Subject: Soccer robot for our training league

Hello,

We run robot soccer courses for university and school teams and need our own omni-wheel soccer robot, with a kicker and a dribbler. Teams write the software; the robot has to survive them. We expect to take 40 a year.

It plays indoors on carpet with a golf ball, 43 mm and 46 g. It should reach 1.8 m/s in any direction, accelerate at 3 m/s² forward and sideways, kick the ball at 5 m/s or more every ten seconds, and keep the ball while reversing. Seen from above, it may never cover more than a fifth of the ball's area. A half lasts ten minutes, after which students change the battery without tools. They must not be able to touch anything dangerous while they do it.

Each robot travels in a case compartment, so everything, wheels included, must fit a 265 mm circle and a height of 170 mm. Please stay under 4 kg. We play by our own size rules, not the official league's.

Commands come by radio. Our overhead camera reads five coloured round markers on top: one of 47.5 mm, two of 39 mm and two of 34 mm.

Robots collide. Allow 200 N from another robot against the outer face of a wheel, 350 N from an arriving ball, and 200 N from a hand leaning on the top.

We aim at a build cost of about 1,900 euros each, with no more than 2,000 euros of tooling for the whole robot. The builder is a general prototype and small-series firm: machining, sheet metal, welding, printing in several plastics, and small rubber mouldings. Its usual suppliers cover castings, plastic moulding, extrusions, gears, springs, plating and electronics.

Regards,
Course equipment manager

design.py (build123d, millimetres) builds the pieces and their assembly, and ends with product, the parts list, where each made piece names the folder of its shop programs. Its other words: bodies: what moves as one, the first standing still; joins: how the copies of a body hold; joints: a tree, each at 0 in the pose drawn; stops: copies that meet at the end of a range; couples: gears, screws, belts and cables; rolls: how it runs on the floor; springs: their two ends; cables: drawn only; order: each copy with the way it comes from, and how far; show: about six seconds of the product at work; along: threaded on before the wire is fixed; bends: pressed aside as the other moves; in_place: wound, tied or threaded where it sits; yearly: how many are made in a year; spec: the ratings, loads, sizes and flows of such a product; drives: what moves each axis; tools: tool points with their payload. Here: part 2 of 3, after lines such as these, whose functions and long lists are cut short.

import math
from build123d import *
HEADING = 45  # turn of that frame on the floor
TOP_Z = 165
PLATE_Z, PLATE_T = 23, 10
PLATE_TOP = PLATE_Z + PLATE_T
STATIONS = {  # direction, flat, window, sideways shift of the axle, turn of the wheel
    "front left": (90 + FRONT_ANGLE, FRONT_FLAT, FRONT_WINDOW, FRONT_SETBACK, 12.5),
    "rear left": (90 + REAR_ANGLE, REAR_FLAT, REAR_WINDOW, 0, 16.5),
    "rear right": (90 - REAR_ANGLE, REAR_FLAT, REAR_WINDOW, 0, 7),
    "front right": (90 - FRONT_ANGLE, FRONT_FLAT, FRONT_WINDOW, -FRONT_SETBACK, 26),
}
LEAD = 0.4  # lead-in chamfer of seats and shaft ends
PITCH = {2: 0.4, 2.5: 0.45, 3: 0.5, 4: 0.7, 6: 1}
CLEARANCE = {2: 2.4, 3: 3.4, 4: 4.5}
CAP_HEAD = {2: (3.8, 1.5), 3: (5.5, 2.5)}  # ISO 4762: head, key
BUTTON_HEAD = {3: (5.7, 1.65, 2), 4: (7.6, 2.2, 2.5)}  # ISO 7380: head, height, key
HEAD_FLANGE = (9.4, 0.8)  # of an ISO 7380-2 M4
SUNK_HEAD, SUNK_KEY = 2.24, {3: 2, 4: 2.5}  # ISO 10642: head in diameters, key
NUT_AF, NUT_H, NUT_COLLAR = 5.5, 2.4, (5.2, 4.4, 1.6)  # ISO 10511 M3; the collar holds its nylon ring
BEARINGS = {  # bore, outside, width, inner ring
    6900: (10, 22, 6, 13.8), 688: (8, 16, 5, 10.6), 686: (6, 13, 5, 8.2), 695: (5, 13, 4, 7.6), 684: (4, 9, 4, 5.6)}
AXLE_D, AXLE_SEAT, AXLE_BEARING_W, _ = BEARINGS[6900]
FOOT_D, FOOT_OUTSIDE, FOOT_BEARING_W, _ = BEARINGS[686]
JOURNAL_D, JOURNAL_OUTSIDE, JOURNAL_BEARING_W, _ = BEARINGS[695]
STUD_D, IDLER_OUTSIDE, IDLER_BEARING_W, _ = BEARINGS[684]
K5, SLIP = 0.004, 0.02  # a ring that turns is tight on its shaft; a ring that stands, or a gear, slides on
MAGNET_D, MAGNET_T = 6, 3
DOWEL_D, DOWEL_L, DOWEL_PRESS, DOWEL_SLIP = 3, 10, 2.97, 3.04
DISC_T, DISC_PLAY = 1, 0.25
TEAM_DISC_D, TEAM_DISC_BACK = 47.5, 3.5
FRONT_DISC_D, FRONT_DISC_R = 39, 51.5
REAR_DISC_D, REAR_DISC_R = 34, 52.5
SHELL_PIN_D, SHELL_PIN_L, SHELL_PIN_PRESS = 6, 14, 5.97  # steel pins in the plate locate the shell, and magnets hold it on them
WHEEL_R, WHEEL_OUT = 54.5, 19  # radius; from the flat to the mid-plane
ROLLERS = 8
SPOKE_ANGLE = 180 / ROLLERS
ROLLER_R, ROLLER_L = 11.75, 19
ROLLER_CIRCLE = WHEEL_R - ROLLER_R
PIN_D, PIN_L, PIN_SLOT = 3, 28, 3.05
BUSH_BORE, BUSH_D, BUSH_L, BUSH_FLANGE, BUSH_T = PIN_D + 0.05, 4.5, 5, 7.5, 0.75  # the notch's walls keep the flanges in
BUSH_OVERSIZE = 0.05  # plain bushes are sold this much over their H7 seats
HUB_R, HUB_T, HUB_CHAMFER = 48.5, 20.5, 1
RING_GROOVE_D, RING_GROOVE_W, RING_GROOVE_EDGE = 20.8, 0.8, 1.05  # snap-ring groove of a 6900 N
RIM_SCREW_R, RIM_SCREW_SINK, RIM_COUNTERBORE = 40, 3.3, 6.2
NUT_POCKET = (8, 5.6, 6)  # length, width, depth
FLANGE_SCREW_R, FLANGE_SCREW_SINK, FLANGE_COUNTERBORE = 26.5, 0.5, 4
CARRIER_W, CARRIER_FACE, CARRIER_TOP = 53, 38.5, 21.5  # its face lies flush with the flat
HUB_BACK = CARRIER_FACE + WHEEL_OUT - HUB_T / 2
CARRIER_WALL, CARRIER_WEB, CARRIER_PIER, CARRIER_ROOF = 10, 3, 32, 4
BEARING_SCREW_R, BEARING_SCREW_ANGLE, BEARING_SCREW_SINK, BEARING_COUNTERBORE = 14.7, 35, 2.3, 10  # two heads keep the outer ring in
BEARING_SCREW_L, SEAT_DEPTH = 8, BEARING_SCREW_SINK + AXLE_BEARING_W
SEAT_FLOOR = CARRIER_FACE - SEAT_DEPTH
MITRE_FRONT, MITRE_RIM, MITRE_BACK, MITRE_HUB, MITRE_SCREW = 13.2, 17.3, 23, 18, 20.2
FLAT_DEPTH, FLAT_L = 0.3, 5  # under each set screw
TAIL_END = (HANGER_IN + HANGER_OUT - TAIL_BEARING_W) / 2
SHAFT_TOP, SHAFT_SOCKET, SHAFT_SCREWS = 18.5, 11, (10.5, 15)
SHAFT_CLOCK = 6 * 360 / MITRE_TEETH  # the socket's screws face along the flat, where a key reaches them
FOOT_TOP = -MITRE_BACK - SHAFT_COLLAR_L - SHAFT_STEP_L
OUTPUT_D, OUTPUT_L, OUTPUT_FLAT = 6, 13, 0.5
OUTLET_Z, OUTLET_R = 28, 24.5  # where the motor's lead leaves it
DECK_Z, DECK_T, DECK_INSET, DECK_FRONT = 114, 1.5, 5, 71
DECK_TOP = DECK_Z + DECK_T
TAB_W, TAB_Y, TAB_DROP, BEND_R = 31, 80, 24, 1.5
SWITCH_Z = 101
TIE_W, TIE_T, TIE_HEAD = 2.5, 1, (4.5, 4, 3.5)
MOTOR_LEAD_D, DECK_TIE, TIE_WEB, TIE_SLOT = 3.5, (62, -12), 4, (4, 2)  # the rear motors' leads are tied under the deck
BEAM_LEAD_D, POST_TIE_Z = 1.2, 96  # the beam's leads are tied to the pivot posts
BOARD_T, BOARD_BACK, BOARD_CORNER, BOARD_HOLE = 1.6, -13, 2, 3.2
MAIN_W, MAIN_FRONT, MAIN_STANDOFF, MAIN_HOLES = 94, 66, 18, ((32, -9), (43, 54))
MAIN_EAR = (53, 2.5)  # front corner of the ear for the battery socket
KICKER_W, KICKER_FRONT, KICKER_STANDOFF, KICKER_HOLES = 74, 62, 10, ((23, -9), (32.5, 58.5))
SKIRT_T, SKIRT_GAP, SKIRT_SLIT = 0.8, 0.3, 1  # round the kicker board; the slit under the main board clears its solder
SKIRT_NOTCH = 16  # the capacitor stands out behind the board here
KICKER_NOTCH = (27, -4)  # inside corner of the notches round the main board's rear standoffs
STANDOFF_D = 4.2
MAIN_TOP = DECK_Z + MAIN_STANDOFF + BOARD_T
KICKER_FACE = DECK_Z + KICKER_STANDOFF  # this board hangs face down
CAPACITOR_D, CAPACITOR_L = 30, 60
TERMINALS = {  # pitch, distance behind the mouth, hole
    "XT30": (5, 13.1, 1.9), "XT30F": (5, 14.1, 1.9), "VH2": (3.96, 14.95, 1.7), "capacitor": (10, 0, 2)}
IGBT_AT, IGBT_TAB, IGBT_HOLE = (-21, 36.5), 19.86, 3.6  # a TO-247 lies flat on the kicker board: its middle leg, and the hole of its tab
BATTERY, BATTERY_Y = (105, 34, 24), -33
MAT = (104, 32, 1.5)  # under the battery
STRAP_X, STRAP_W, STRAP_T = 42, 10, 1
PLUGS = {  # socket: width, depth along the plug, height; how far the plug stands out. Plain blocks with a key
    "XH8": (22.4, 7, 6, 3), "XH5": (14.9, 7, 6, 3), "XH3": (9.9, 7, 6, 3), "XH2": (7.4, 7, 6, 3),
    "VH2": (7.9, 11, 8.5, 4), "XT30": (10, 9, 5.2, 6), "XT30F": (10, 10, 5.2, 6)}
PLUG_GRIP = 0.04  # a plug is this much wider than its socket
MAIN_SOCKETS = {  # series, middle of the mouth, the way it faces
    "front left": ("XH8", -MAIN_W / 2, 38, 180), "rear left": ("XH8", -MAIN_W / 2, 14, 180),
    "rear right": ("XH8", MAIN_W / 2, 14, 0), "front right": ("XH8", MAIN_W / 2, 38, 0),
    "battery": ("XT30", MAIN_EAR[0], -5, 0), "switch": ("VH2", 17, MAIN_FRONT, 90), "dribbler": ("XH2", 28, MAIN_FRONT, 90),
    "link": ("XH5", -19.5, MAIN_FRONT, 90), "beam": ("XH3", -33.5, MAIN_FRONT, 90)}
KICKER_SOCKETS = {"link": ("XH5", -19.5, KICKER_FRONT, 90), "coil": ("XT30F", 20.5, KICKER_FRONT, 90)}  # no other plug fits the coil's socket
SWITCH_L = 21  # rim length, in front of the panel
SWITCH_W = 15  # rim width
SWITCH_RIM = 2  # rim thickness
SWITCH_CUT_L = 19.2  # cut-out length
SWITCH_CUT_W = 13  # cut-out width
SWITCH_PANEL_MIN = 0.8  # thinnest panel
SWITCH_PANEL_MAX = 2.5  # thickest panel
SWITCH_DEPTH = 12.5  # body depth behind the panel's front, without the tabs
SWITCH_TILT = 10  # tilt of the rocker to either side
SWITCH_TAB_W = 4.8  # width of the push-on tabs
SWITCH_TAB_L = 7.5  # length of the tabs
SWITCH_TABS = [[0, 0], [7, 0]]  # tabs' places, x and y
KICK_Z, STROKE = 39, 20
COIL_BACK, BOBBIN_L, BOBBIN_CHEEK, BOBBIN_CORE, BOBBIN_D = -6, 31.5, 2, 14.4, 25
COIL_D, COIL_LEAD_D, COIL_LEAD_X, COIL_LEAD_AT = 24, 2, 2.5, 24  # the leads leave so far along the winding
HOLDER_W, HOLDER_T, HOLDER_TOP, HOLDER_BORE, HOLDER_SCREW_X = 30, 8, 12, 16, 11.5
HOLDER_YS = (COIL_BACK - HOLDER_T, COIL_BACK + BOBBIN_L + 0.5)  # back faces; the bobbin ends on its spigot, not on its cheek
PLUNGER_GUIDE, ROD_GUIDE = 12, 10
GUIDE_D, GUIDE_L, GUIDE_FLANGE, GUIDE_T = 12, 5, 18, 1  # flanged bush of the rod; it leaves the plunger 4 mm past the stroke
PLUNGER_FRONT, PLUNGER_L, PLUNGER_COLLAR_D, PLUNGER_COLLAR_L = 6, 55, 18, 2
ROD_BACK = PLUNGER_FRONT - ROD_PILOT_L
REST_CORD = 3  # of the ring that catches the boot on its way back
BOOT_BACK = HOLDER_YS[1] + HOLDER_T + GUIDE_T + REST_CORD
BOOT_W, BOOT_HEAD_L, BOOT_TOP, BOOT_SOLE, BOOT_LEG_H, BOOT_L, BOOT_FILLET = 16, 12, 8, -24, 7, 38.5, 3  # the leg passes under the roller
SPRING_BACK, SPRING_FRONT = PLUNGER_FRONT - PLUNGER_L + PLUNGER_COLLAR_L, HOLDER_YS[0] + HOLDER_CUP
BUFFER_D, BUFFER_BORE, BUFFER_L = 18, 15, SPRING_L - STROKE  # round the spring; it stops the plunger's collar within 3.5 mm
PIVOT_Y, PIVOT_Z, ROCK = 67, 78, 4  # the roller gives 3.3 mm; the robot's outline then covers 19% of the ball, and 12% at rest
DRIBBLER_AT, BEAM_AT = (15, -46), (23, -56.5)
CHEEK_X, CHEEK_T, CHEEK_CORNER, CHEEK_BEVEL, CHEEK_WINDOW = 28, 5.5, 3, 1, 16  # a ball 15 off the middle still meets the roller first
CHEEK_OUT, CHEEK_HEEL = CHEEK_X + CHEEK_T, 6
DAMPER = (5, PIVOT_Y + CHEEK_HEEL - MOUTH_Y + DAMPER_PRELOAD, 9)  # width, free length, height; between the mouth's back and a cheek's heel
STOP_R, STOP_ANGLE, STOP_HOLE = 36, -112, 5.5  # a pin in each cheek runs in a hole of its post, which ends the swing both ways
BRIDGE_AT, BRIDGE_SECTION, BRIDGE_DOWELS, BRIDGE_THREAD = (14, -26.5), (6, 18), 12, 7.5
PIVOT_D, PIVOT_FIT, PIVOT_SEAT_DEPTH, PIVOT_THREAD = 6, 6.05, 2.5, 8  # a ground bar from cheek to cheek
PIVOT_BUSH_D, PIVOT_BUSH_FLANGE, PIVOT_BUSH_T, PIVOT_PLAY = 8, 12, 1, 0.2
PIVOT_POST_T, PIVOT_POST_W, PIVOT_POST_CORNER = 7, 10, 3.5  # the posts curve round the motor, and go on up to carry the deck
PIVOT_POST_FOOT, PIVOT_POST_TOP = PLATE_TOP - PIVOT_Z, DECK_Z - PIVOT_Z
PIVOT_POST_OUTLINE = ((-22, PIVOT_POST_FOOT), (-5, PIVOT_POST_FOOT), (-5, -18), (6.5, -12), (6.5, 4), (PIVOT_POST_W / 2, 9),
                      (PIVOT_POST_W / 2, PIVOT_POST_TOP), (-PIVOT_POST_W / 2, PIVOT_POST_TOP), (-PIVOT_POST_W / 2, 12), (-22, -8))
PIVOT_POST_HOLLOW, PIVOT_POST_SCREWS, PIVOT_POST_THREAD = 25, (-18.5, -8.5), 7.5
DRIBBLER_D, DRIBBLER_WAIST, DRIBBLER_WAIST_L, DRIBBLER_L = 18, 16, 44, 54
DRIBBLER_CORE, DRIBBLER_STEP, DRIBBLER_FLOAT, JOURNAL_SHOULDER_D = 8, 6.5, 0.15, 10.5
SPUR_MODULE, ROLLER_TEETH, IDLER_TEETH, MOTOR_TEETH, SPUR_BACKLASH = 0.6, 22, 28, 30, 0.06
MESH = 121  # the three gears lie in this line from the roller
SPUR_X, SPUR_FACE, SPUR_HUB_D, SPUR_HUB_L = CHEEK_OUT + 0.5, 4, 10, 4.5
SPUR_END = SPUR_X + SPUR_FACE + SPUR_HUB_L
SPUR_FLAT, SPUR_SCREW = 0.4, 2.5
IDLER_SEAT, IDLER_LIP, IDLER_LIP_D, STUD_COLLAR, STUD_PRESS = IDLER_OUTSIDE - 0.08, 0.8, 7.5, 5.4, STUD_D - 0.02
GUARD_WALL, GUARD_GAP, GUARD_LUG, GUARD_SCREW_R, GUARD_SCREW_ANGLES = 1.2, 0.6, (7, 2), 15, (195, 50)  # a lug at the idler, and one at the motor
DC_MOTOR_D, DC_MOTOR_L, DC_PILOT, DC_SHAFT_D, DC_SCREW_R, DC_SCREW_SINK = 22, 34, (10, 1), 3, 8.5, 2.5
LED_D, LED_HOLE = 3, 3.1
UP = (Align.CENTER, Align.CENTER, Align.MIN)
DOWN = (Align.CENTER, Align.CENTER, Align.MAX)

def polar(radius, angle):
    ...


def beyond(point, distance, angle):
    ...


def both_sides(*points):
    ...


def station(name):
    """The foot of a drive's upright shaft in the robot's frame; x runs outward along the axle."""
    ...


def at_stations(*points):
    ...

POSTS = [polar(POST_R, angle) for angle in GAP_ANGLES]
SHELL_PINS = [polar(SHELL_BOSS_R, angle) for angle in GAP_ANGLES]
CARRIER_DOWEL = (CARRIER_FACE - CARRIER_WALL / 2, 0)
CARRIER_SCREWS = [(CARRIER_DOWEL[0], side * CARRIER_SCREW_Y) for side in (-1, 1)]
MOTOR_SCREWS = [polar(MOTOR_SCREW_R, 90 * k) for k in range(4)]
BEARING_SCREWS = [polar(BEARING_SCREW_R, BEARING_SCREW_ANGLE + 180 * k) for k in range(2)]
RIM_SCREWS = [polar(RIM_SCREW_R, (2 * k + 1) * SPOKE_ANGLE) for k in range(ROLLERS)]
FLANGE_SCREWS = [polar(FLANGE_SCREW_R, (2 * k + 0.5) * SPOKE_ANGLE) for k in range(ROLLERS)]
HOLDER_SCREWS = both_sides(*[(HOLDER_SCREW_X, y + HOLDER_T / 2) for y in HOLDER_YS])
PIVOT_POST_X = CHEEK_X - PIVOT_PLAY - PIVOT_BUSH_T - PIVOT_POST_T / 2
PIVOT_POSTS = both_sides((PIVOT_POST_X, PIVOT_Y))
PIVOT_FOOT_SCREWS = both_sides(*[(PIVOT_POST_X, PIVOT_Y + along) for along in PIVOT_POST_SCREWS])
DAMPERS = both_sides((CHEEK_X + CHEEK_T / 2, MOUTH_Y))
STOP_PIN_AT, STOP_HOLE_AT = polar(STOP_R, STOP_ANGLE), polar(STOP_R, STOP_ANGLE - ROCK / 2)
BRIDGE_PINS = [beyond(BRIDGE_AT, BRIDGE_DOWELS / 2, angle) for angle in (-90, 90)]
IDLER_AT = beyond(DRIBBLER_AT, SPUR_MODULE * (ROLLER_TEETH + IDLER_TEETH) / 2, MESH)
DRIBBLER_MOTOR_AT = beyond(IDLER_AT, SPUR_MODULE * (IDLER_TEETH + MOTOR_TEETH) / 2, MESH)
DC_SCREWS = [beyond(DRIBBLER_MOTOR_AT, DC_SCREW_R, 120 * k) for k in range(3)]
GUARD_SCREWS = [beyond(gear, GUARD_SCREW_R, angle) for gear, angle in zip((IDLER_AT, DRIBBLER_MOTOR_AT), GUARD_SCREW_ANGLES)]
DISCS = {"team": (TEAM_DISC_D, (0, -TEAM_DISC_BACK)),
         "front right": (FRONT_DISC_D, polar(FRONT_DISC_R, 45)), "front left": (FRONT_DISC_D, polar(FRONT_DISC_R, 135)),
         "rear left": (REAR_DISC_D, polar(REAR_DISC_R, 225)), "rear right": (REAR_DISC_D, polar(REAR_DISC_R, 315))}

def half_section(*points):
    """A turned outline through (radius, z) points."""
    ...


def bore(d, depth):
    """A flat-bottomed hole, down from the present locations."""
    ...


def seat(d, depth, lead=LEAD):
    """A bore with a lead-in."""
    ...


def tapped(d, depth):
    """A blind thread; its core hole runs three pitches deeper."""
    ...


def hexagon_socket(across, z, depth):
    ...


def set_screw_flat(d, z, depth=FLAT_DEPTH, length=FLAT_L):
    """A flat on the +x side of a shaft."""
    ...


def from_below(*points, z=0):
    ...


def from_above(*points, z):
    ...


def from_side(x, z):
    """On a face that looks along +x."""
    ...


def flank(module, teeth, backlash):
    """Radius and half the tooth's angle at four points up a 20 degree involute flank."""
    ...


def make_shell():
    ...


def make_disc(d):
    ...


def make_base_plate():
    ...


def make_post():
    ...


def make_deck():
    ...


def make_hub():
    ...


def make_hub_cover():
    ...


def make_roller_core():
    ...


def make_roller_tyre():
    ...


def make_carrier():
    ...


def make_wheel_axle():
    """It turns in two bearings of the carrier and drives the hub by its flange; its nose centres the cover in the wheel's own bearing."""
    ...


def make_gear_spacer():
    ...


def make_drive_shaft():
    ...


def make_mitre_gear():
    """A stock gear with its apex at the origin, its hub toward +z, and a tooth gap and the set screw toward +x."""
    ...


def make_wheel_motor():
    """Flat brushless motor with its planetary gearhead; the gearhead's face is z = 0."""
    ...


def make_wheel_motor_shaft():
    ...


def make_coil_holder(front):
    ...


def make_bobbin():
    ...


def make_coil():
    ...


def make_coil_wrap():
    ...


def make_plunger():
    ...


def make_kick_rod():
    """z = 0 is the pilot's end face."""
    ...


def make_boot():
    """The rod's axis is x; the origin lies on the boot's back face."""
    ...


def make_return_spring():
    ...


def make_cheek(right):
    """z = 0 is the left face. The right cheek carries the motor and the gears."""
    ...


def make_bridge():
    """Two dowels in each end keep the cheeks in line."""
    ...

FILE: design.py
def make_pivot_post():
    """The pivot is the z axis."""
    with BuildPart() as post:
        with BuildSketch() as outline:
            Polygon(*PIVOT_POST_OUTLINE, align=None)
            with Locations(Rot(0, 0, -ROCK / 2) * Pos(*DRIBBLER_MOTOR_AT)):
                Circle(PIVOT_POST_HOLLOW / 2, mode=Mode.SUBTRACT)
            fillet(outline.vertices().filter_by_position(Axis.Y, 0, PIVOT_POST_TOP - 1), PIVOT_POST_CORNER)
            fillet(outline.vertices().filter_by_position(Axis.Y, PIVOT_POST_FOOT + 1, 0), 1)
            with Locations(STOP_HOLE_AT):
                Circle(STOP_HOLE / 2, mode=Mode.SUBTRACT)
        extrude(amount=PIVOT_POST_T / 2, both=True)
        with Locations(Pos(0, 0, PIVOT_POST_T / 2), Pos(0, 0, -PIVOT_POST_T / 2) * Rot(180, 0, 0)):
            seat(PIVOT_BUSH_D, PIVOT_POST_T)
        with Locations(*[Pos(along, PIVOT_POST_FOOT, 0) * Rot(90, 0, 0) for along in PIVOT_POST_SCREWS], Pos(0, PIVOT_POST_TOP, 0) * Rot(-90, 0, 0)):
            tapped(3, PIVOT_POST_THREAD)
    return post.part


def make_pivot_axle():
    end = CHEEK_X + PIVOT_SEAT_DEPTH
    with BuildPart() as axle:
        Cylinder(PIVOT_D / 2, 2 * end)
        chamfer(axle.edges().filter_by(GeomType.CIRCLE), LEAD)
        with Locations(Pos(0, 0, end), Pos(0, 0, -end) * Rot(180, 0, 0)):
            tapped(3, PIVOT_THREAD)
    return axle.part


def make_damper():
    """It stands on its glued end, and is drawn at its free length."""
    with BuildPart() as block:
        Box(*DAMPER, align=(Align.CENTER, Align.MIN, Align.CENTER))
    return block.part


def make_dribbler_shaft():
    journal, shoulder, core = CHEEK_X + JOURNAL_BEARING_W, CHEEK_X - DRIBBLER_FLOAT, DRIBBLER_L / 2
    r, gear_r = (JOURNAL_D + K5) / 2, (JOURNAL_D - SLIP) / 2
    steps = [(DRIBBLER_CORE / 2, core), (DRIBBLER_STEP / 2, core), (DRIBBLER_STEP / 2, shoulder), (r, shoulder)]
    with BuildPart() as shaft:
        revolve(half_section((0, -journal), (r - LEAD, -journal), (r, LEAD - journal), *[(x, -z) for x, z in reversed(steps)], *steps,
                             (r, journal), (gear_r, journal + 1), (gear_r, SPUR_END - LEAD), (gear_r - LEAD, SPUR_END), (0, SPUR_END)), Axis.Z)
        set_screw_flat(JOURNAL_D, SPUR_END, SPUR_FLAT, 2 * SPUR_HUB_L)
    return shaft.part


def make_dribbler_roller():
    end, waist, r = DRIBBLER_L / 2, DRIBBLER_WAIST_L / 2, DRIBBLER_D / 2
    with BuildPart() as roller:
        with BuildSketch(Plane.XZ):  # the waist draws the ball to the middle
            with BuildLine():
                Polyline((r, -waist), (r, -end), (DRIBBLER_CORE / 2, -end), (DRIBBLER_CORE / 2, end), (r, end), (r, waist))
                ThreePointArc((r, waist), (DRIBBLER_WAIST / 2, 0), (r, -waist))
            make_face()
        revolve(axis=Axis.Z)
    return roller.part


def spur_outline(teeth):
    """A tooth points along +x."""
    side = flank(SPUR_MODULE, teeth, SPUR_BACKLASH)
    with BuildSketch() as outline:
        Circle(side[0][0])
        with BuildSketch(mode=Mode.PRIVATE) as tooth:
            with BuildLine():
                for way in (1, -1):
                    points = [polar(r, way * math.degrees(half)) for r, half in side]
                    Polyline((0, 0), *points[:2])
                    ThreePointArc(*points[1:])
                Line(points[-1], (points[-1][0], -points[-1][1]))
            make_face()
        with PolarLocations(0, teeth):
            add(tooth.sketch)
    return outline.sketch


def spur_tips(teeth):
    return SPUR_MODULE * (teeth + 2)


def make_spur_gear(teeth, shaft_d):
    """The set screw points along +x."""
    with BuildPart() as gear:
        extrude(spur_outline(teeth), SPUR_FACE)
        Cylinder(SPUR_HUB_D / 2, SPUR_FACE + SPUR_HUB_L, align=UP)
        with from_below((0, 0)):
            seat(shaft_d, SPUR_FACE + SPUR_HUB_L)
        with from_side(SPUR_HUB_D / 2, SPUR_FACE + SPUR_HUB_L / 2):
            bore(SPUR_SCREW, SPUR_HUB_D / 2)
    return gear.part


def make_idler():
    """Acetal, so that it runs dry between the two brass gears."""
    with BuildPart() as idler:
        extrude(spur_outline(IDLER_TEETH), IDLER_BEARING_W + IDLER_LIP)
        with from_below((0, 0)):  # seat of the 684 bearing
            seat(IDLER_SEAT, IDLER_BEARING_W)
        Hole(IDLER_LIP_D / 2)
    return idler.part


def make_idler_stud():
    """Both ends are alike."""
    collar, r = (SPUR_X - CHEEK_OUT) / 2, (STUD_D + K5) / 2
    end = collar + IDLER_BEARING_W
    half = [(STUD_COLLAR / 2, collar), (r, collar), (r, end - LEAD), (r - LEAD, end), (0, end)]
    with BuildPart() as stud:
        revolve(half_section(*[(x, -z) for x, z in reversed(half)], *half), Axis.Z)
    return stud.part


def make_gear_guard():
    """Its rim lies on the right cheek, at z = 0."""
    teeth_top, hub_top = SPUR_X + IDLER_BEARING_W + IDLER_LIP - CHEEK_OUT, SPUR_END - CHEEK_OUT
    rooms = [(place, spur_tips(teeth), teeth_top) for place, teeth in ((DRIBBLER_AT, ROLLER_TEETH), (IDLER_AT, IDLER_TEETH), (DRIBBLER_MOTOR_AT, MOTOR_TEETH))]
    rooms += [(place, SPUR_HUB_D, hub_top) for place in (DRIBBLER_AT, DRIBBLER_MOTOR_AT)]
    with BuildPart() as guard:
        with BuildSketch():
            for screw, angle in zip(GUARD_SCREWS, GUARD_SCREW_ANGLES):
                with Locations(beyond(screw, -GUARD_SCREW_R / 2, angle)):
                    SlotCenterToCenter(GUARD_SCREW_R, GUARD_LUG[0], rotation=angle)
            with Locations(*GUARD_SCREWS):
                Circle(CLEARANCE[3] / 2, mode=Mode.SUBTRACT)
        extrude(amount=GUARD_LUG[1])
        for more, mode in ((GUARD_GAP + GUARD_WALL, Mode.ADD), (GUARD_GAP, Mode.SUBTRACT)):
            for place, d, top in rooms:
                with Locations(place):
                    Cylinder(d / 2 + more, top + more, align=UP, mode=mode)
    return guard.part


def make_dribbler_motor():
    with BuildPart() as case:
        Cylinder(DC_MOTOR_D / 2, DC_MOTOR_L, align=DOWN)
        chamfer(case.edges().filter_by(GeomType.CIRCLE), 0.5)
        Cylinder(DC_PILOT[0] / 2, DC_PILOT[1], align=UP)
        with Locations((0, 0, DC_PILOT[1])):
            bore(DC_SHAFT_D + 0.05, 10)
        with PolarLocations(DC_SCREW_R, 3):
            bore(2, 3.5)
    return case.part


def make_dribbler_motor_shaft():
    reach = SPUR_END - CHEEK_X
    with BuildPart() as shaft:
        with Locations((0, 0, reach)):
            Cylinder(DC_SHAFT_D / 2, reach - DC_PILOT[1] + 10, align=DOWN)
        set_screw_flat(DC_SHAFT_D, reach, SPUR_FLAT, 2 * SPUR_HUB_L)
    return shaft.part


# ---- Electrics

def make_board(rectangles, holes, terminals):
    """rectangles: left, right, back and front of each."""
    with BuildPart() as board:
        with BuildSketch() as outline:
            for left, right, back, front in rectangles:
                with Locations((left, back)):
                    Rectangle(right - left, front - back, align=Align.MIN)
            fillet(outline.vertices(), BOARD_CORNER)
            with Locations(*both_sides(*holes)):
                Circle(BOARD_HOLE / 2, mode=Mode.SUBTRACT)
            for series, place in terminals:
                pitch, _, hole = TERMINALS[series]
                with Locations(place), GridLocations(0, pitch, 1, 2):
                    Circle(hole / 2, mode=Mode.SUBTRACT)
        extrude(amount=BOARD_T)
    return board.part


def heavy_terminals(sockets, hand=1):
    return [(series, Pos(hand * x, y) * Rot(0, 0, way) * Pos(-TERMINALS[series][1], 0)) for series, x, y, way in sockets.values() if series in TERMINALS]


def make_main_board():
    rectangles = [(-MAIN_W / 2, MAIN_W / 2, BOARD_BACK, MAIN_FRONT), (0, MAIN_EAR[0], BOARD_BACK, MAIN_EAR[1])]
    return make_board(rectangles, MAIN_HOLES, heavy_terminals(MAIN_SOCKETS))


def make_kicker_board():
    notch_x, notch_y = KICKER_NOTCH
    rectangles = [(-KICKER_W / 2, KICKER_W / 2, notch_y, KICKER_FRONT), (-notch_x, notch_x, BOARD_BACK, KICKER_FRONT)]
    with BuildPart() as board:
        add(make_board(rectangles, KICKER_HOLES, [("capacitor", Rot(0, 0, 90)), *heavy_terminals(KICKER_SOCKETS, hand=-1)]))
        with from_above(beyond(IGBT_AT, IGBT_TAB, -90), z=BOARD_T):
            bore(IGBT_HOLE, BOARD_T)
    return board.part


def make_kicker_skirt():
    """It stands on the deck and keeps fingers from the 200 V parts."""
    back, front = BOARD_BACK - SKIRT_GAP, KICKER_FRONT + SKIRT_GAP
    across, along = KICKER_W + 2 * SKIRT_GAP, front - back
    with BuildPart() as skirt:
        with BuildSketch():
            with Locations((0, (back + front) / 2)):
                RectangleRounded(across + 2 * SKIRT_T, along + 2 * SKIRT_T, BOARD_CORNER)
                RectangleRounded(across, along, BOARD_CORNER - SKIRT_T, mode=Mode.SUBTRACT)
        extrude(amount=MAIN_STANDOFF - DECK_T - SKIRT_SLIT)
        for series, x, *_ in KICKER_SOCKETS.values():  # windows for the plugs
            width, _, height, _ = PLUGS[series]
            with Locations((x, front, KICKER_FACE - DECK_TOP)):
                Box(width + 2 * SKIRT_GAP, 4 * SKIRT_T, height, align=DOWN, mode=Mode.SUBTRACT)
        with Locations((0, back, 0)):  # notch for the capacitor, open below
            Box(SKIRT_NOTCH, 4 * SKIRT_T, KICKER_FACE - DECK_TOP + SKIRT_GAP, align=UP, mode=Mode.SUBTRACT)
    return skirt.part


def make_socket(series):
    """The mouth lies on z = 0 and faces +z."""
    width, depth, height, _ = PLUGS[series]
    with BuildPart() as socket:
        Box(width, height, depth, align=DOWN)
        add(make_plug(series, grip=0), mode=Mode.SUBTRACT)
    return socket.part


def make_plug(series, grip=PLUG_GRIP):
    width, depth, height, out = PLUGS[series]
    with BuildPart() as plug:
        Box(width - 1.6 + grip, height - 1.6, depth - 2, align=DOWN)
        with Locations((0, height / 2 - 0.6, 0)):  # key
            Box(1.2, 0.4, depth - 2, align=DOWN)
        Box(width - 0.4, height - 0.8, out, align=UP)
    return plug.part


def make_capacitor():
    with BuildPart() as can:
        Cylinder(CAPACITOR_D / 2, CAPACITOR_L, align=UP)
        fillet(can.edges().filter_by(GeomType.CIRCLE), 1)
    return can.part


def make_battery():
    with BuildPart() as pack:
        Box(*BATTERY, align=UP)
        fillet(pack.edges().filter_by(Axis.X), 2)
    return pack.part


def make_battery_mat():
    with BuildPart() as mat:
        with BuildSketch():
            RectangleRounded(*MAT[:2], 4)
        extrude(amount=MAT[2])
    return mat.part


def make_strap():
    """Round the pack and under the deck, whose top is z = 0."""
    depth, height = BATTERY[1], BATTERY[2] + MAT[2]
    with BuildPart() as strap:
        with BuildSketch(Plane.YZ):
            with Locations((0, (height - DECK_T) / 2)):
                RectangleRounded(depth + 2 * STRAP_T, height + DECK_T + 2 * STRAP_T, STRAP_T)
                Rectangle(depth, height + DECK_T, mode=Mode.SUBTRACT)
        extrude(amount=STRAP_W / 2, both=True)
    return strap.part


def make_tie(*half):
    """Drawn tight round an outline, given as its right half from the top down; the head lies on top."""
    with BuildPart() as tie:
        with BuildSketch():
            bundle = Polygon(*reversed(half), *[(-x, y) for x, y in half], align=None)
            offset(amount=TIE_T)
            add(bundle, mode=Mode.SUBTRACT)
        extrude(amount=TIE_W / 2, both=True)
        with Locations((0, half[0][1])):
            Box(TIE_HEAD[0], TIE_HEAD[2], TIE_HEAD[1], align=(Align.CENTER, Align.MIN, Align.CENTER))
    return tie.part


def make_deck_tie():
    """Round a web of the deck, whose underside is y = 0, and the lead below it."""
    return make_tie((TIE_WEB / 2, DECK_T), (TIE_WEB / 2, 1 - TIE_WEB), (TIE_WEB / 2 - 1, -TIE_WEB))


def make_post_tie():
    """Round a pivot post and the lead on its -y side."""
    side, end = PIVOT_POST_T / 2, PIVOT_POST_W / 2
    return make_tie((side, end), (side, -end), (BEAM_LEAD_D / 2, -end - BEAM_LEAD_D - 0.2))


def make_switch_housing():
    with BuildPart() as housing:
        with Locations((0, 0, SWITCH_RIM / 2)):
            Box(SWITCH_L, SWITCH_W, SWITCH_RIM)
        fillet(housing.edges().filter_by(Axis.Z), 1)
        chamfer(housing.faces().sort_by(Axis.Z)[-1].edges(), 0.5)
        with Locations((0, 0, -SWITCH_DEPTH / 2)):
            Box(SWITCH_CUT_L - 0.3, SWITCH_CUT_W - 0.3, SWITCH_DEPTH)
        with BuildSketch(Plane.XZ):  # snap wedges at both ends; their slopes take every panel thickness
            end = SWITCH_CUT_L / 2 - 0.2
            Polygon((end, -SWITCH_PANEL_MIN), (end + 0.75, -SWITCH_PANEL_MAX - 0.4), (end, -SWITCH_DEPTH * 0.65), align=None)
            mirror(about=Plane.YZ)
        extrude(amount=SWITCH_CUT_W * 0.22, both=True)
        with Locations((0, 0, -2.5 - SWITCH_L / 10)):  # well for the rocker
            Box(SWITCH_CUT_L - 2.3, SWITCH_CUT_W - 1.7, SWITCH_L, align=(Align.CENTER, Align.CENTER, Align.MIN), mode=Mode.SUBTRACT)
        with Locations(Location((0, 0, SWITCH_RIM / 2), (90, 0, 0))):
            Cylinder(0.65, SWITCH_CUT_W - 0.8, mode=Mode.SUBTRACT)  # the rocker's pivots snap in here
        with Locations(*[(x, y, -SWITCH_DEPTH - SWITCH_TAB_L / 2) for x, y in SWITCH_TABS]):
            Box(0.8, SWITCH_TAB_W, SWITCH_TAB_L)
        with Locations(*[Location((x, y, -SWITCH_DEPTH - SWITCH_TAB_L * 0.6), (0, 90, 0)) for x, y in SWITCH_TABS]):
            Cylinder(SWITCH_TAB_W / 7, 2, mode=Mode.SUBTRACT)
    return housing.part


def make_switch_rocker():
    r, slope = SWITCH_CUT_L / 2 - 1.3, math.tan(math.radians(SWITCH_TILT))
    top = SWITCH_RIM / 2 + 0.3  # height of the V's bottom above the pivot
    with BuildPart() as level:
        with BuildSketch(Plane.XZ):
            Circle(r)
            Polygon((0, top), (r, top + r * slope), (r, -2), (-r, -2), (-r, top + r * slope), align=None, mode=Mode.INTERSECT)
        extrude(amount=SWITCH_CUT_W / 2 - 1, both=True)
        with Locations(Location((0, 0, 0), (90, 0, 0))):
            Cylinder(0.6, SWITCH_CUT_W - 0.9)
        with BuildSketch(Plane(Location((0.55 * r, 0, top + 0.55 * r * slope), (0, -SWITCH_TILT, 0)))):
            Rectangle(r * 0.4, 0.6)  # I: on
        extrude(amount=-0.2, mode=Mode.SUBTRACT)
        with BuildSketch(Plane(Location((-0.55 * r, 0, top + 0.55 * r * slope), (0, SWITCH_TILT, 0)))):
            Circle(r * 0.2)  # O: off
            Circle(r * 0.2 - 0.5, mode=Mode.SUBTRACT)
        extrude(amount=-0.2, mode=Mode.SUBTRACT)
    with BuildPart() as rocker:
        with Locations(Location((0, 0, SWITCH_RIM / 2), (0, -SWITCH_TILT, 0))):
            add(level.part)
    return rocker.part


def make_led():
    with BuildPart() as led:
        Cylinder(LED_D / 2, 5.2, align=UP)
        fillet(led.edges().sort_by(Axis.Z)[-1], 1.4)
        Cylinder(1.9, 1, align=UP)
        with Locations(*both_sides((1.25, 0))):
            Box(0.5, 0.5, 4, align=DOWN)
    return led.part


# ---- Standard parts

def shank(d, length):
    revolve(half_section((0, 0), (0, -length), (0.38 * d, -length), (d / 2, 0.12 * d - length), (d / 2, 0)), Axis.Z)


def make_cap_screw(d, length):
    head, key = CAP_HEAD[d]
    with BuildPart() as screw:
        Cylinder(head / 2, d, align=UP)
        chamfer(screw.edges().sort_by(Axis.Z)[-1], d / 10)
        shank(d, length)
        hexagon_socket(key, d, 0.55 * d)
    return screw.part


def make_button_screw(d, length):
    head, height, key = BUTTON_HEAD[d]
    with BuildPart() as screw:
        with BuildSketch(Plane.XZ):
            with BuildLine():
                Polyline((0.22 * head, height), (0, height), (0, 0), (head / 2, 0), (head / 2, 0.15 * height))
                RadiusArc((head / 2, 0.15 * height), (0.22 * head, height), -d)
            make_face()
        revolve(axis=Axis.Z)
        shank(d, length)
        hexagon_socket(key, height, 0.6 * height)
    return screw.part


def make_bearing_screw():
    with BuildPart() as screw:
        add(make_button_screw(4, BEARING_SCREW_L))
        Cylinder(HEAD_FLANGE[0] / 2, HEAD_FLANGE[1], align=UP)
    return screw.part


def make_sunk_screw(d, length):
    with BuildPart() as screw:
        Cone(d / 2, SUNK_HEAD * d / 2, (SUNK_HEAD - 1) * d / 2, align=DOWN)
        shank(d, length)
        hexagon_socket(SUNK_KEY[d], 0, 0.44 * d)
    return screw.part


def make_set_screw(d, length):
    with BuildPart() as screw:
        shank(d, length)
        hexagon_socket(d / 2, 0, 0.4 * length)
    return screw.part


def make_nut():
    with BuildPart() as nut:
        with BuildSketch():
            RegularPolygon(NUT_AF / 2, 6, major_radius=False)
        extrude(amount=NUT_H)
        with Locations((0, 0, NUT_H)):
            Cone(NUT_COLLAR[0] / 2, NUT_COLLAR[1] / 2, NUT_COLLAR[2], align=UP)
        Hole(3 / 2)
    return nut.part


def make_pin(d, length):
    with BuildPart() as pin:
        Cylinder(d / 2, length, align=UP)
        chamfer(pin.edges().filter_by(GeomType.CIRCLE), d / 10)
    return pin.part


def make_tube(outside, inside, length, align=UP):
    with BuildPart() as tube:
        Cylinder(outside / 2, length, align=align)
        Cylinder(inside / 2, length, align=align, mode=Mode.SUBTRACT)
    return tube.part


def make_inner_ring(number):
    d, _, width, ring = BEARINGS[number]
    return make_tube(ring, d, width)


def make_outer_ring(number):
    """With its shields."""
    _, outside, width, ring = BEARINGS[number]
    with BuildPart() as outer:
        Cylinder(outside / 2, width, align=UP)
        chamfer(outer.edges().filter_by(GeomType.CIRCLE), 0.3)
        Cylinder(ring / 2 + 0.2, width, align=UP, mode=Mode.SUBTRACT)
    return outer.part


BALL_CIRCLE, BALL_D, BALLS, OPEN_RING_BORE = 8.1, 3.2, 9, 18.6  # of the open 6900 in the wheel


def make_open_inner_ring():
    with BuildPart() as inner:
        add(make_inner_ring(6900))
        with Locations((0, 0, AXLE_BEARING_W / 2)):
            Cylinder(BALL_CIRCLE + 0.6, 1.2)
            Cylinder(AXLE_D / 2, 1.2, mode=Mode.SUBTRACT)
            with PolarLocations(BALL_CIRCLE, BALLS):
                Sphere(BALL_D / 2)
    return inner.part


def make_open_outer_ring():
    with BuildPart() as outer:
        add(make_outer_ring(6900))
        Cylinder(OPEN_RING_BORE / 2, AXLE_BEARING_W, align=UP, mode=Mode.SUBTRACT)
        with Locations((0, 0, AXLE_BEARING_W / 2)):
            Torus(BALL_CIRCLE, BALL_D / 2 + 0.05, mode=Mode.SUBTRACT)
        with BuildSketch(Plane.XY.offset(RING_GROOVE_EDGE)):
            Circle(AXLE_SEAT)
            Circle(RING_GROOVE_D / 2, mode=Mode.SUBTRACT)
        extrude(amount=RING_GROOVE_W, mode=Mode.SUBTRACT)
    return outer.part


def make_flanged_bush(inside, outside, length, flange, flange_t):
    with BuildPart() as bush:
        Cylinder((outside + BUSH_OVERSIZE) / 2, length - flange_t, align=DOWN)
        chamfer(bush.edges().sort_by(Axis.Z)[0], 0.3)
        Cylinder(flange / 2, flange_t, align=UP)
        Hole(inside / 2)
    return bush.part


def make_rest_ring():
    with BuildPart() as ring:
        Torus((ROD_GUIDE + REST_CORD) / 2, REST_CORD / 2)
    return ring.part


def make_magnet():
    with BuildPart() as magnet:
        Cylinder(MAGNET_D / 2, MAGNET_T, align=UP)
        chamfer(magnet.edges().filter_by(GeomType.CIRCLE), 0.2)
    return magnet.part


# ---- Places

ROBOT = Rot(0, 0, HEADING)
FLIP = Rot(180, 0, 0)
ALONG_X = Plane.YZ.location  # z along x, x along y
RADIAL = Rot(0, 90, 0)  # a set screw that comes in from +x
APEXES = [ROBOT * station(name) * Pos(0, 0, WHEEL_R) for name in STATIONS]
AXLES = [apex * ALONG_X for apex in APEXES]
TURNS = [turn for *_, turn in STATIONS.values()]
FLANGES = [axle * Rot(0, 0, turn - 90) for axle, turn in zip(AXLES, TURNS)]  # set screws downward
WHEELS = [flange * Pos(0, 0, HUB_BACK) for flange in FLANGES]
SHAFTS = [apex * Rot(0, 0, 180 + turn - SHAFT_CLOCK) for apex, turn in zip(APEXES, TURNS)]  # in mesh with the axle gears
ROLLER_PLACES = [wheel * Rot(0, 0, 2 * k * SPOKE_ANGLE) * Pos(ROLLER_CIRCLE, 0, HUB_T / 2) * Rot(90, 0, 0) for wheel in WHEELS for k in range(ROLLERS)]
FRAME = ROBOT * Pos(0, PIVOT_Y, PIVOT_Z) * ALONG_X
DRIBBLER = FRAME * Pos(*DRIBBLER_AT) * Rot(0, 0, MESH - 180)
IDLER = FRAME * Pos(*IDLER_AT) * Rot(0, 0, MESH + 180 / IDLER_TEETH)
DC_MOTOR = FRAME * Pos(*DRIBBLER_MOTOR_AT)
DC_SHAFT = DC_MOTOR * Rot(0, 0, MESH)
SWITCH = ROBOT * Pos(0, TAB_Y, SWITCH_Z) * Rot(-90, 0, 0)
KICKER_BOARD = ROBOT * Pos(0, 0, KICKER_FACE + BOARD_T) * Rot(0, 180, 0)
MAIN_MOUTHS = {name: ROBOT * Pos(x, y, MAIN_TOP + PLUGS[series][2] / 2) * Rot(0, 0, way) * ALONG_X for name, (series, x, y, way) in MAIN_SOCKETS.items()}
KICKER_MOUTHS = {name: ROBOT * Pos(x, y, KICKER_FACE - PLUGS[series][2] / 2) * Rot(180, 0, -way) * ALONG_X for name, (series, x, y, way) in KICKER_SOCKETS.items()}


def on_kicker(y):
    """On the kicker's axis, z forward and y up."""
    return ROBOT * Pos(0, y, KICK_Z) * Rot(90, 180, 0)


def on_robot(points, z, turn=Location()):
    return [ROBOT * Pos(x, y, z) * turn for x, y in points]


def on_cheeks(points, out):
    """On both cheeks, so far from the middle, z outward."""
    return [FRAME * Pos(x, y, side * out) * Rot(0, 90 - 90 * side, 0) for side in (-1, 1) for x, y in points]


GEAR_SCREWS = [place * Pos(AXLE_D / 2 - FLAT_DEPTH + 4, 0, z) * RADIAL for places, z in ((FLANGES, MITRE_SCREW), (SHAFTS, -MITRE_SCREW)) for place in places]
SOCKET_SCREWS = [shaft * Pos(OUTPUT_D / 2 - OUTPUT_FLAT + 2.5, 0, z) * RADIAL for shaft in SHAFTS for z in SHAFT_SCREWS]
SPUR_SCREWS = [place * Pos(d / 2 - SPUR_FLAT + 3, 0, SPUR_END - SPUR_HUB_L / 2) * RADIAL for place, d in ((DRIBBLER, JOURNAL_D), (DC_SHAFT, DC_SHAFT_D))]

if __name__ == "__main__":
    hub, cover, core, tyre, pin = make_hub(), make_hub_cover(), make_roller_core(), make_roller_tyre(), make_pin(PIN_D, PIN_L)
    bush, guide = make_flanged_bush(BUSH_BORE, BUSH_D, BUSH_L, BUSH_FLANGE, BUSH_T), make_flanged_bush(ROD_GUIDE, GUIDE_D, GUIDE_L, GUIDE_FLANGE, GUIDE_T)
    rim_screw, nut, flange_screw = make_cap_screw(3, 16), make_nut(), make_cap_screw(2, 20)
    open_inner, open_outer, magnet, shell_pin = make_open_inner_ring(), make_open_outer_ring(), make_magnet(), make_pin(SHELL_PIN_D, SHELL_PIN_L)
    carrier, wheel_axle, spacer, shaft, mitre = make_carrier(), make_wheel_axle(), make_gear_spacer(), make_drive_shaft(), make_mitre_gear()
    motor, motor_shaft, dowel, post = make_wheel_motor(), make_wheel_motor_shaft(), make_pin(DOWEL_D, DOWEL_L), make_post()
    inner, outer = ({number: make(number) for number in BEARINGS} for make in (make_inner_ring, make_outer_ring))
    gear_screw, socket_screw, spur_screw = make_set_screw(3, 4), make_set_screw(2, 2.5), make_set_screw(SPUR_SCREW, 3)
    motor_screw, holder_screw, cheek_screw, base_screw, post_screw = (make_sunk_screw(*size) for size in ((3, 8), (3, 10), (3, 12), (3, 16), (4, 20)))
    board_screw, front_screw, deck_screw = (make_button_screw(*size) for size in ((3, 6), (3, 8), (4, 10)))
    bearing_screw, pivot_post, dc_screw, damper = make_bearing_screw(), make_pivot_post(), make_cap_screw(2, 6), make_damper()
    pivot_bush = make_flanged_bush(PIVOT_FIT, PIVOT_BUSH_D, PIVOT_POST_T + PIVOT_BUSH_T, PIVOT_BUSH_FLANGE, PIVOT_BUSH_T)
    front_disc, rear_disc, strap, led = make_disc(FRONT_DISC_D), make_disc(REAR_DISC_D), make_strap(), make_led()
    tall_standoff, short_standoff, deck_tie, post_tie = make_tube(STANDOFF_D, 3, MAIN_STANDOFF), make_tube(STANDOFF_D, 3, KICKER_STANDOFF), make_deck_tie(), make_post_tie()
    socket, plug = ({series: make(series) for series in PLUGS} for make in (make_socket, make_plug))

    disc_at = {name: ROBOT * Pos(*place, TOP_Z - DISC_T) for name, (_, place) in DISCS.items()}
    assembly = Compound(children=[
        ROBOT * Pos(0, 0, PLATE_Z) * make_base_plate(),  # Base plate-1
        ROBOT * Pos(0, 0, PLATE_TOP) * make_shell(),  # Shell-1
        disc_at["team"] * make_disc(TEAM_DISC_D),  # Team disc-1
        disc_at["front right"] * front_disc,  # Green front disc-1
        disc_at["front left"] * front_disc,  # Red front disc-1
        *[disc_at[name] * rear_disc for name in ("rear left", "rear right")],  # Rear disc
        *[place * shell_pin for place in on_robot(SHELL_PINS, PLATE_Z)],  # Shell pin
        *[place * magnet for place in on_robot(SHELL_PINS, PLATE_Z + SHELL_PIN_L)],  # Shell magnet
        *[wheel * hub for wheel in WHEELS],  # Hub
        *[wheel * cover for wheel in WHEELS],  # Hub cover
        *[place * tyre for place in ROLLER_PLACES],  # Roller tyre
        *[place * core for place in ROLLER_PLACES],  # Roller core
        *[place * end * Pos(0, 0, ROLLER_L / 2) * bush for place in ROLLER_PLACES for end in (Location(), FLIP)],  # Roller bush
        *[place * Pos(0, 0, -PIN_L / 2) * pin for place in ROLLER_PLACES],  # Roller pin
        *[wheel * Pos(x, y, HUB_T - RIM_SCREW_SINK) * rim_screw for wheel in WHEELS for x, y in RIM_SCREWS],  # Rim screw
        *[wheel * Rot(0, 0, (2 * k + 1) * SPOKE_ANGLE) * Pos(RIM_SCREW_R, 0, NUT_POCKET[2]) * FLIP * nut for wheel in WHEELS for k in range(ROLLERS)],  # Rim nut
        *[wheel * Pos(x, y, HUB_T - FLANGE_SCREW_SINK) * flange_screw for wheel in WHEELS for x, y in FLANGE_SCREWS],  # Flange screw
        *[wheel * Pos(0, 0, HUB_T - AXLE_BEARING_W) * open_outer for wheel in WHEELS],  # Wheel bearing outer ring
        *[wheel * Pos(0, 0, HUB_T - AXLE_BEARING_W) * open_inner for wheel in WHEELS],  # Wheel bearing inner ring
        *[place * wheel_axle for place in FLANGES],  # Wheel axle
        *[apex * carrier for apex in APEXES],  # Gear carrier
        *[axle * Pos(0, 0, SEAT_FLOOR) * outer[6900] for axle in AXLES],  # Axle bearing outer ring
        *[axle * Pos(0, 0, SEAT_FLOOR) * inner[6900] for axle in AXLES],  # Axle bearing inner ring
        *[axle * Pos(x, y, CARRIER_FACE - BEARING_SCREW_SINK) * bearing_screw for axle in AXLES for x, y in BEARING_SCREWS],  # Bearing screw
        *[axle * Pos(0, 0, TAIL_END) * outer[688] for axle in AXLES],  # Tail bearing outer ring
        *[axle * Pos(0, 0, TAIL_END) * inner[688] for axle in AXLES],  # Tail bearing inner ring
        *[axle * Pos(0, 0, MITRE_BACK) * spacer for axle in AXLES],  # Gear spacer
        *[place * mitre for place in FLANGES + [upright * FLIP for upright in SHAFTS]],  # Mitre gear
        *[place * gear_screw for place in GEAR_SCREWS],  # Gear set screw
        *[place * shaft for place in SHAFTS],  # Drive shaft
        *[place * socket_screw for place in SOCKET_SCREWS],  # Socket set screw
        *[apex * Pos(0, 0, FOOT_TOP - FOOT_BEARING_W) * outer[686] for apex in APEXES],  # Foot bearing outer ring
        *[apex * Pos(0, 0, FOOT_TOP - FOOT_BEARING_W) * inner[686] for apex in APEXES],  # Foot bearing inner ring
        *[apex * Pos(0, 0, CARRIER_TOP) * motor for apex in APEXES],  # Wheel motor
        *[place * Pos(0, 0, CARRIER_TOP) * motor_shaft for place in SHAFTS],  # Wheel motor shaft
        *[apex * Pos(x, y, CARRIER_TOP - CARRIER_ROOF) * FLIP * motor_screw for apex in APEXES for x, y in MOTOR_SCREWS],  # Motor screw
        *[place * dowel for place in on_robot(at_stations(CARRIER_DOWEL), PLATE_TOP + 4 - DOWEL_L)],  # Carrier dowel
        *[place * base_screw for place in on_robot(at_stations(*CARRIER_SCREWS), PLATE_Z, FLIP)],  # Carrier screw
        on_kicker(HOLDER_YS[0]) * make_coil_holder(False),  # Rear holder-1
        on_kicker(HOLDER_YS[1]) * make_coil_holder(True),  # Front holder-1
        on_kicker(HOLDER_YS[1] + HOLDER_T) * guide,  # Guide bush-1
        *[place * holder_screw for place in on_robot(HOLDER_SCREWS, PLATE_Z, FLIP)],  # Holder screw
        on_kicker(COIL_BACK) * make_bobbin(),  # Bobbin-1
        on_kicker(COIL_BACK + BOBBIN_CHEEK) * make_coil(),  # Kicker coil-1
        on_kicker(COIL_BACK + BOBBIN_CHEEK) * make_coil_wrap(),  # Coil wrap-1
        on_kicker(PLUNGER_FRONT - PLUNGER_L) * make_plunger(),  # Plunger-1
        on_kicker(ROD_BACK) * make_kick_rod(),  # Kick rod-1
        on_kicker(SPRING_FRONT - BUFFER_L) * make_tube(BUFFER_D, BUFFER_BORE, BUFFER_L),  # Kick buffer-1
        on_kicker(BOOT_BACK - REST_CORD / 2) * make_rest_ring(),  # Rest ring-1
        on_kicker(SPRING_BACK) * make_return_spring(),  # Return spring-1
        ROBOT * Pos(0, BOOT_BACK, KICK_Z) * Rot(0, 0, 90) * make_boot(),  # Boot-1
        on_kicker(BOOT_BACK + BOOT_HEAD_L) * make_sunk_screw(4, 12),  # Boot screw-1
        FRAME * Pos(0, 0, -CHEEK_OUT) * make_cheek(False),  # Left cheek-1
        FRAME * Pos(0, 0, CHEEK_X) * make_cheek(True),  # Right cheek-1
        FRAME * Pos(*BRIDGE_AT) * make_bridge(),  # Bridge-1
        *[place * dowel for place in on_cheeks(BRIDGE_PINS, CHEEK_X - DOWEL_L / 2)],  # Bridge dowel
        *[place * cheek_screw for place in on_cheeks([BRIDGE_AT], CHEEK_OUT)],  # Bridge screw
        *[FRAME * Pos(0, 0, x) * pivot_post for x, _ in PIVOT_POSTS],  # Pivot post
        *[place * pivot_bush for place in on_cheeks([(0, 0)], PIVOT_POST_X + PIVOT_POST_T / 2)],  # Pivot bush
        FRAME * make_pivot_axle(),  # Pivot axle-1
        *[place * holder_screw for place in on_cheeks([(0, 0)], CHEEK_OUT)],  # Pivot screw
        *[place * dowel for place in on_cheeks([STOP_PIN_AT], CHEEK_OUT - DOWEL_L)],  # Stop pin
        *[place * base_screw for place in on_robot(PIVOT_FOOT_SCREWS, PLATE_Z, FLIP)],  # Pivot post screw
        *[place * damper for place in on_robot(DAMPERS, PLATE_Z + PLATE_T / 2)],  # Damping block
        *[place * outer[695] for place in on_cheeks([DRIBBLER_AT], CHEEK_X)],  # Dribbler bearing outer ring
        *[place * inner[695] for place in on_cheeks([DRIBBLER_AT], CHEEK_X)],  # Dribbler bearing inner ring
        DRIBBLER * make_dribbler_shaft(),  # Dribbler shaft-1
        DRIBBLER * make_dribbler_roller(),  # Dribbler roller-1
        DRIBBLER * Pos(0, 0, SPUR_X) * make_spur_gear(ROLLER_TEETH, JOURNAL_D),  # Dribbler pinion-1
        DC_SHAFT * Pos(0, 0, SPUR_X) * make_spur_gear(MOTOR_TEETH, DC_SHAFT_D),  # Dribbler gear-1
        *[place * spur_screw for place in SPUR_SCREWS],  # Spur set screw
        IDLER * Pos(0, 0, SPUR_X) * make_idler(),  # Idler gear-1
        IDLER * Pos(0, 0, SPUR_X) * outer[684],  # Idler bearing outer ring-1
        IDLER * Pos(0, 0, SPUR_X) * inner[684],  # Idler bearing inner ring-1
        IDLER * Pos(0, 0, (CHEEK_OUT + SPUR_X) / 2) * make_idler_stud(),  # Idler stud-1
        FRAME * Pos(0, 0, CHEEK_OUT) * make_gear_guard(),  # Gear guard-1
        *[FRAME * Pos(x, y, CHEEK_OUT + GUARD_LUG[1]) * board_screw for x, y in GUARD_SCREWS],  # Guard screw
        DC_MOTOR * Pos(0, 0, CHEEK_X) * make_dribbler_motor(),  # Dribbler motor-1
        DC_SHAFT * Pos(0, 0, CHEEK_X) * make_dribbler_motor_shaft(),  # Dribbler motor shaft-1
        *[FRAME * Pos(x, y, CHEEK_OUT - DC_SCREW_SINK) * dc_screw for x, y in DC_SCREWS],  # Dribbler motor screw
        on_cheeks([BEAM_AT], CHEEK_OUT + 1)[0] * FLIP * led,  # Beam emitter-1
        on_cheeks([BEAM_AT], CHEEK_OUT + 1)[1] * FLIP * led,  # Beam receiver-1
        *[place * post for place in on_robot(POSTS, PLATE_TOP)],  # Deck post
        *[place * post_screw for place in on_robot(POSTS, PLATE_Z, FLIP)],  # Post screw
        ROBOT * Pos(0, 0, DECK_Z) * make_deck(),  # Deck-1
        ROBOT * Pos(0, 0, DECK_TOP) * make_kicker_skirt(),  # Kicker skirt-1
        *[place * deck_screw for place in on_robot(POSTS, DECK_TOP)],  # Deck screw
        *[place * front_screw for place in on_robot(PIVOT_POSTS, DECK_TOP)],  # Front deck screw
        *[place * tall_standoff for place in on_robot(both_sides(*MAIN_HOLES), DECK_Z)],  # Tall standoff
        *[place * short_standoff for place in on_robot(both_sides(*KICKER_HOLES), DECK_Z)],  # Short standoff
        SWITCH * make_switch_housing(),  # Main switch-1
        SWITCH * make_switch_rocker(),  # Main switch rocker-1
        KICKER_BOARD * make_kicker_board(),  # Kicker board-1
        KICKER_BOARD * Pos(0, 0, BOARD_T) * make_capacitor(),  # Kick capacitor-1
        ROBOT * Pos(0, 0, MAIN_TOP - BOARD_T) * make_main_board(),  # Main board-1
        *[place * board_screw for place in on_robot(both_sides(*KICKER_HOLES), KICKER_FACE + BOARD_T) + on_robot(both_sides(*MAIN_HOLES), MAIN_TOP)],  # Board screw
        *[MAIN_MOUTHS[name] * socket["XH8"] for name in STATIONS],  # Motor socket
        *[MAIN_MOUTHS[name] * plug["XH8"] for name in STATIONS],  # Motor plug
        MAIN_MOUTHS["battery"] * socket["XT30"],  # Battery socket-1
        MAIN_MOUTHS["battery"] * plug["XT30"],  # Battery plug-1
        MAIN_MOUTHS["dribbler"] * socket["XH2"],  # Dribbler socket-1
        MAIN_MOUTHS["dribbler"] * plug["XH2"],  # Dribbler plug-1
        MAIN_MOUTHS["beam"] * socket["XH3"],  # Beam socket-1
        MAIN_MOUTHS["beam"] * plug["XH3"],  # Beam plug-1
        MAIN_MOUTHS["switch"] * socket["VH2"],  # Switch socket-1
        MAIN_MOUTHS["switch"] * plug["VH2"],  # Switch plug-1
        KICKER_MOUTHS["coil"] * socket["XT30F"],  # Coil socket-1
        KICKER_MOUTHS["coil"] * plug["XT30F"],  # Coil plug-1
        *[mouth * socket["XH5"] for mouth in (MAIN_MOUTHS["link"], KICKER_MOUTHS["link"])],  # Link socket
        *[mouth * plug["XH5"] for mouth in (MAIN_MOUTHS["link"], KICKER_MOUTHS["link"])],  # Link plug
        ROBOT * Pos(0, BATTERY_Y, DECK_TOP) * make_battery_mat(),  # Battery mat-1
        ROBOT * Pos(0, BATTERY_Y, DECK_TOP + MAT[2]) * make_battery(),  # Battery-1
        *[place * strap for place in on_robot(both_sides((STRAP_X, BATTERY_Y)), DECK_TOP)],  # Battery strap
        *[place * deck_tie for place in on_robot(both_sides(DECK_TIE), DECK_Z, Rot(90, 0, 0))],  # Deck tie
        *[place * post_tie for place in on_robot(PIVOT_POSTS, POST_TIE_Z, Rot(0, 0, 180))],  # Post tie
    ])


# ---- The product

def copies(name, count, first=1):
    return [f"{name}-{first + k}" for k in range(count)]


def share(name, index, each=1):
    """The copies of a piece that belong to one wheel, drive or roller."""
    return copies(name, each, index * each + 1)


def point(place, x=0, y=0, z=0):
    return list((place * Pos(x, y, z)).position)


def way(place, x=0, y=0, z=1):
    return list((place * Pos(x, y, z)).position - place.position)


def thread(d, start, end, male=False):
    return {"male": male, "d": d, "pitch": PITCH[d], "from": list(start), "to": list(end)}


def made(folder, material, finish, **more):
    return {"folder": folder, "material": material, "finish": finish, **more}


def bought(name, material, finish, grams, **more):
    return {"bought": name, "material": material, "finish": finish, "grams": grams, **more}


def hinge(name, on, moves, place, **more):
    return {"name": name, "type": "hinge", "on": on, "moves": moves, "at": point(place), "axis": way(place), **more}


def put(names, direction=None, travel=30):
    return {"put": names, "from": direction, "travel": travel} if direction else {"put": names}


def lead(d, finish, *stops):
    """A cable through (body, place, direction) in the robot's frame."""
    return {"d": d, "finish": finish, "through": [[body, point(ROBOT, *place), way(ROBOT, *Vector(direction).normalized())] for body, place, direction in stops]}


def plug_end(name, across=0, on=MAIN_SOCKETS):
    """The last stop of a lead that runs into a plug."""
    mouth = ROBOT.inverse() * (MAIN_MOUTHS if on is MAIN_SOCKETS else KICKER_MOUTHS)[name]
    return "chassis", point(mouth, across, 0, PLUGS[on[name][0]][3]), way(mouth, z=-1)


def motor_lead(name):
    outlet, side = station(name), 1 if "right" in name else -1
    start = ("chassis", point(outlet, OUTLET_R, 0, WHEEL_R + CARRIER_TOP + OUTLET_Z), way(outlet, 1, 0, 0))
    if "front" in name:
        stops = [("chassis", (side * 64, 35, 121), (0, 0.15, 1))]
    else:
        x, y, z = side * DECK_TIE[0], DECK_TIE[1], DECK_Z - TIE_WEB / 2
        stops = [("chassis", (side * 57, -42, 105), (side, 1.2, 0.2)), ("chassis", (x, y - 4, z), (0, 1, 0)), ("chassis", (x, y + 4, z), (0, 1, 0)),
                 ("chassis", (x, 4, z - 1.2), (0, 1, 0)), ("chassis", (x, 14.5, 123), (0, 0, 1))]
    return lead(MOTOR_LEAD_D, "grey rubber", start, *stops, plug_end(name))


def beam_lead(side):
    start = ("dribbler frame", (side * (CHEEK_OUT + 5), PIVOT_Y + BEAM_AT[0], PIVOT_Z + BEAM_AT[1]), (side, 0, 0))
    x, y, socket_x = side * PIVOT_POST_X, PIVOT_Y + (PIVOT_POST_W + BEAM_LEAD_D) / 2 + 0.1, MAIN_SOCKETS["beam"][1]
    rise = [("dribbler frame", (side * 42.5, 82, 21.5), (0, -1, 0)), ("dribbler frame", (side * 42, 72.5, 32), (0, 0, 1)), ("dribbler frame", (side * 41.8, 74, 60), (0, 0, 1)),
            ("dribbler frame", (side * 39, 72.5, 82), (-side * 0.6, 0, 1)), *[("chassis", (x, y, POST_TIE_Z + z), (0, 0, 1)) for z in (-2, 2)]]
    across = [("chassis", (14, 73, 110.5), (-1, 0, 0)), ("chassis", (-22, 74.5, 110.5), (-1, 0, 0))] if side > 0 else []
    return lead(BEAM_LEAD_D, "yellow rubber", start, *rise, *across, *[("chassis", (socket_x + 1.5 * side, 75.5, z), (0, 0, 1)) for z in (119, 130)], plug_end("beam", -1.5 * side))


def coil_lead(colour, across):
    start = ("chassis", (across, COIL_BACK + BOBBIN_CHEEK + COIL_LEAD_AT, KICK_Z + COIL_D / 2 - 0.3), (0, 0, 1))
    rise = [("chassis", (4 + across, 36, 70), (0.3, 1, 1)), ("chassis", (14 + across, 66, 90), (0.1, 1, 0.6)), ("chassis", (16 + across, 75, 101), (0.4, 0.1, 1)),
            ("chassis", (KICKER_SOCKETS["coil"][1] + across, 75.5, 114.5), (0, 0, 1))]
    return lead(COIL_LEAD_D, colour, start, *rise, plug_end("coil", across, KICKER_SOCKETS))


def link_lead():
    _, place, inward = plug_end("link", on=KICKER_SOCKETS)
    return lead(2.5, "grey rubber", ("chassis", place, -Vector(inward)), ("chassis", (place[0], 76.5, (KICKER_FACE + MAIN_TOP) / 2), (0, 0, 1)), plug_end("link"))


def roller_steps(n):
    place = ROLLER_PLACES[n]
    first, second = share("Roller bush", n, 2)
    return {"group": f"roller {n + 1}", "steps": [
        put(share("Roller core", n)), put(share("Roller tyre", n), way(place), 20),  # the tyre is moulded on
        put([first], way(place), 10), put([second], way(place, z=-1), 10), put(share("Roller pin", n), way(place), 35)]}


def rings(use, index):
    return share(f"{use} bearing outer ring", index) + share(f"{use} bearing inner ring", index)


def wheel_steps(i, name):
    out, back, rollers = way(AXLES[i]), way(AXLES[i], z=-1), range(i * ROLLERS, (i + 1) * ROLLERS)
    return [*map(roller_steps, rollers), {"group": f"{name} wheel", "steps": [
        put(share("Hub", i)), *[put([f"@roller {n + 1}"], out) for n in rollers], put(share("Hub cover", i), out), put(share("Rim nut", i, ROLLERS), back, 10),
        put(share("Rim screw", i, ROLLERS), out), put(rings("Wheel", i), out)]}]


def drive_steps(i, name):
    """Both inner rings are pressed on with the axle backed at its nose, so that no force goes through the balls."""
    out, back = way(AXLES[i]), way(AXLES[i], z=-1)
    return [{"group": f"{name} shaft", "steps": [
        put(share("Drive shaft", i)), put(share("Mitre gear", i + 4), ABOVE, 50), put(share("Gear set screw", i + 4), way(GEAR_SCREWS[i + 4]), 10), put(rings("Foot", i), BELOW)]},
        {"group": f"{name} axle", "steps": [put(share("Wheel axle", i)), put(rings("Axle", i), back, 40), put(share("Gear spacer", i), back, 35)]},
        {"group": f"{name} drive", "steps": [
            put(share("Gear carrier", i)), put(share("Wheel motor", i) + share("Wheel motor shaft", i), ABOVE), put(share("Motor screw", i, 4), BELOW, 45),
            put(share("Mitre gear", i), BELOW, 45), put([f"@{name} axle"], out, 40), put(share("Bearing screw", i, 2), out, 40),
            put(rings("Tail", i), back), put(share("Gear set screw", i), way(GEAR_SCREWS[i]))]}]


def mounting_steps(i, name):
    """The upright shaft stands on its bearing's shoulder, which sets the mesh, before it is locked to the gearhead."""
    return [put([f"@{name} shaft"], ABOVE), put([f"@{name} drive"], ABOVE, 120), put(share("Carrier screw", i, 2), BELOW),
            put(share("Socket set screw", i, 2), way(SOCKET_SCREWS[2 * i]))]


ABOVE, BELOW = [0, 0, 1], [0, 0, -1]
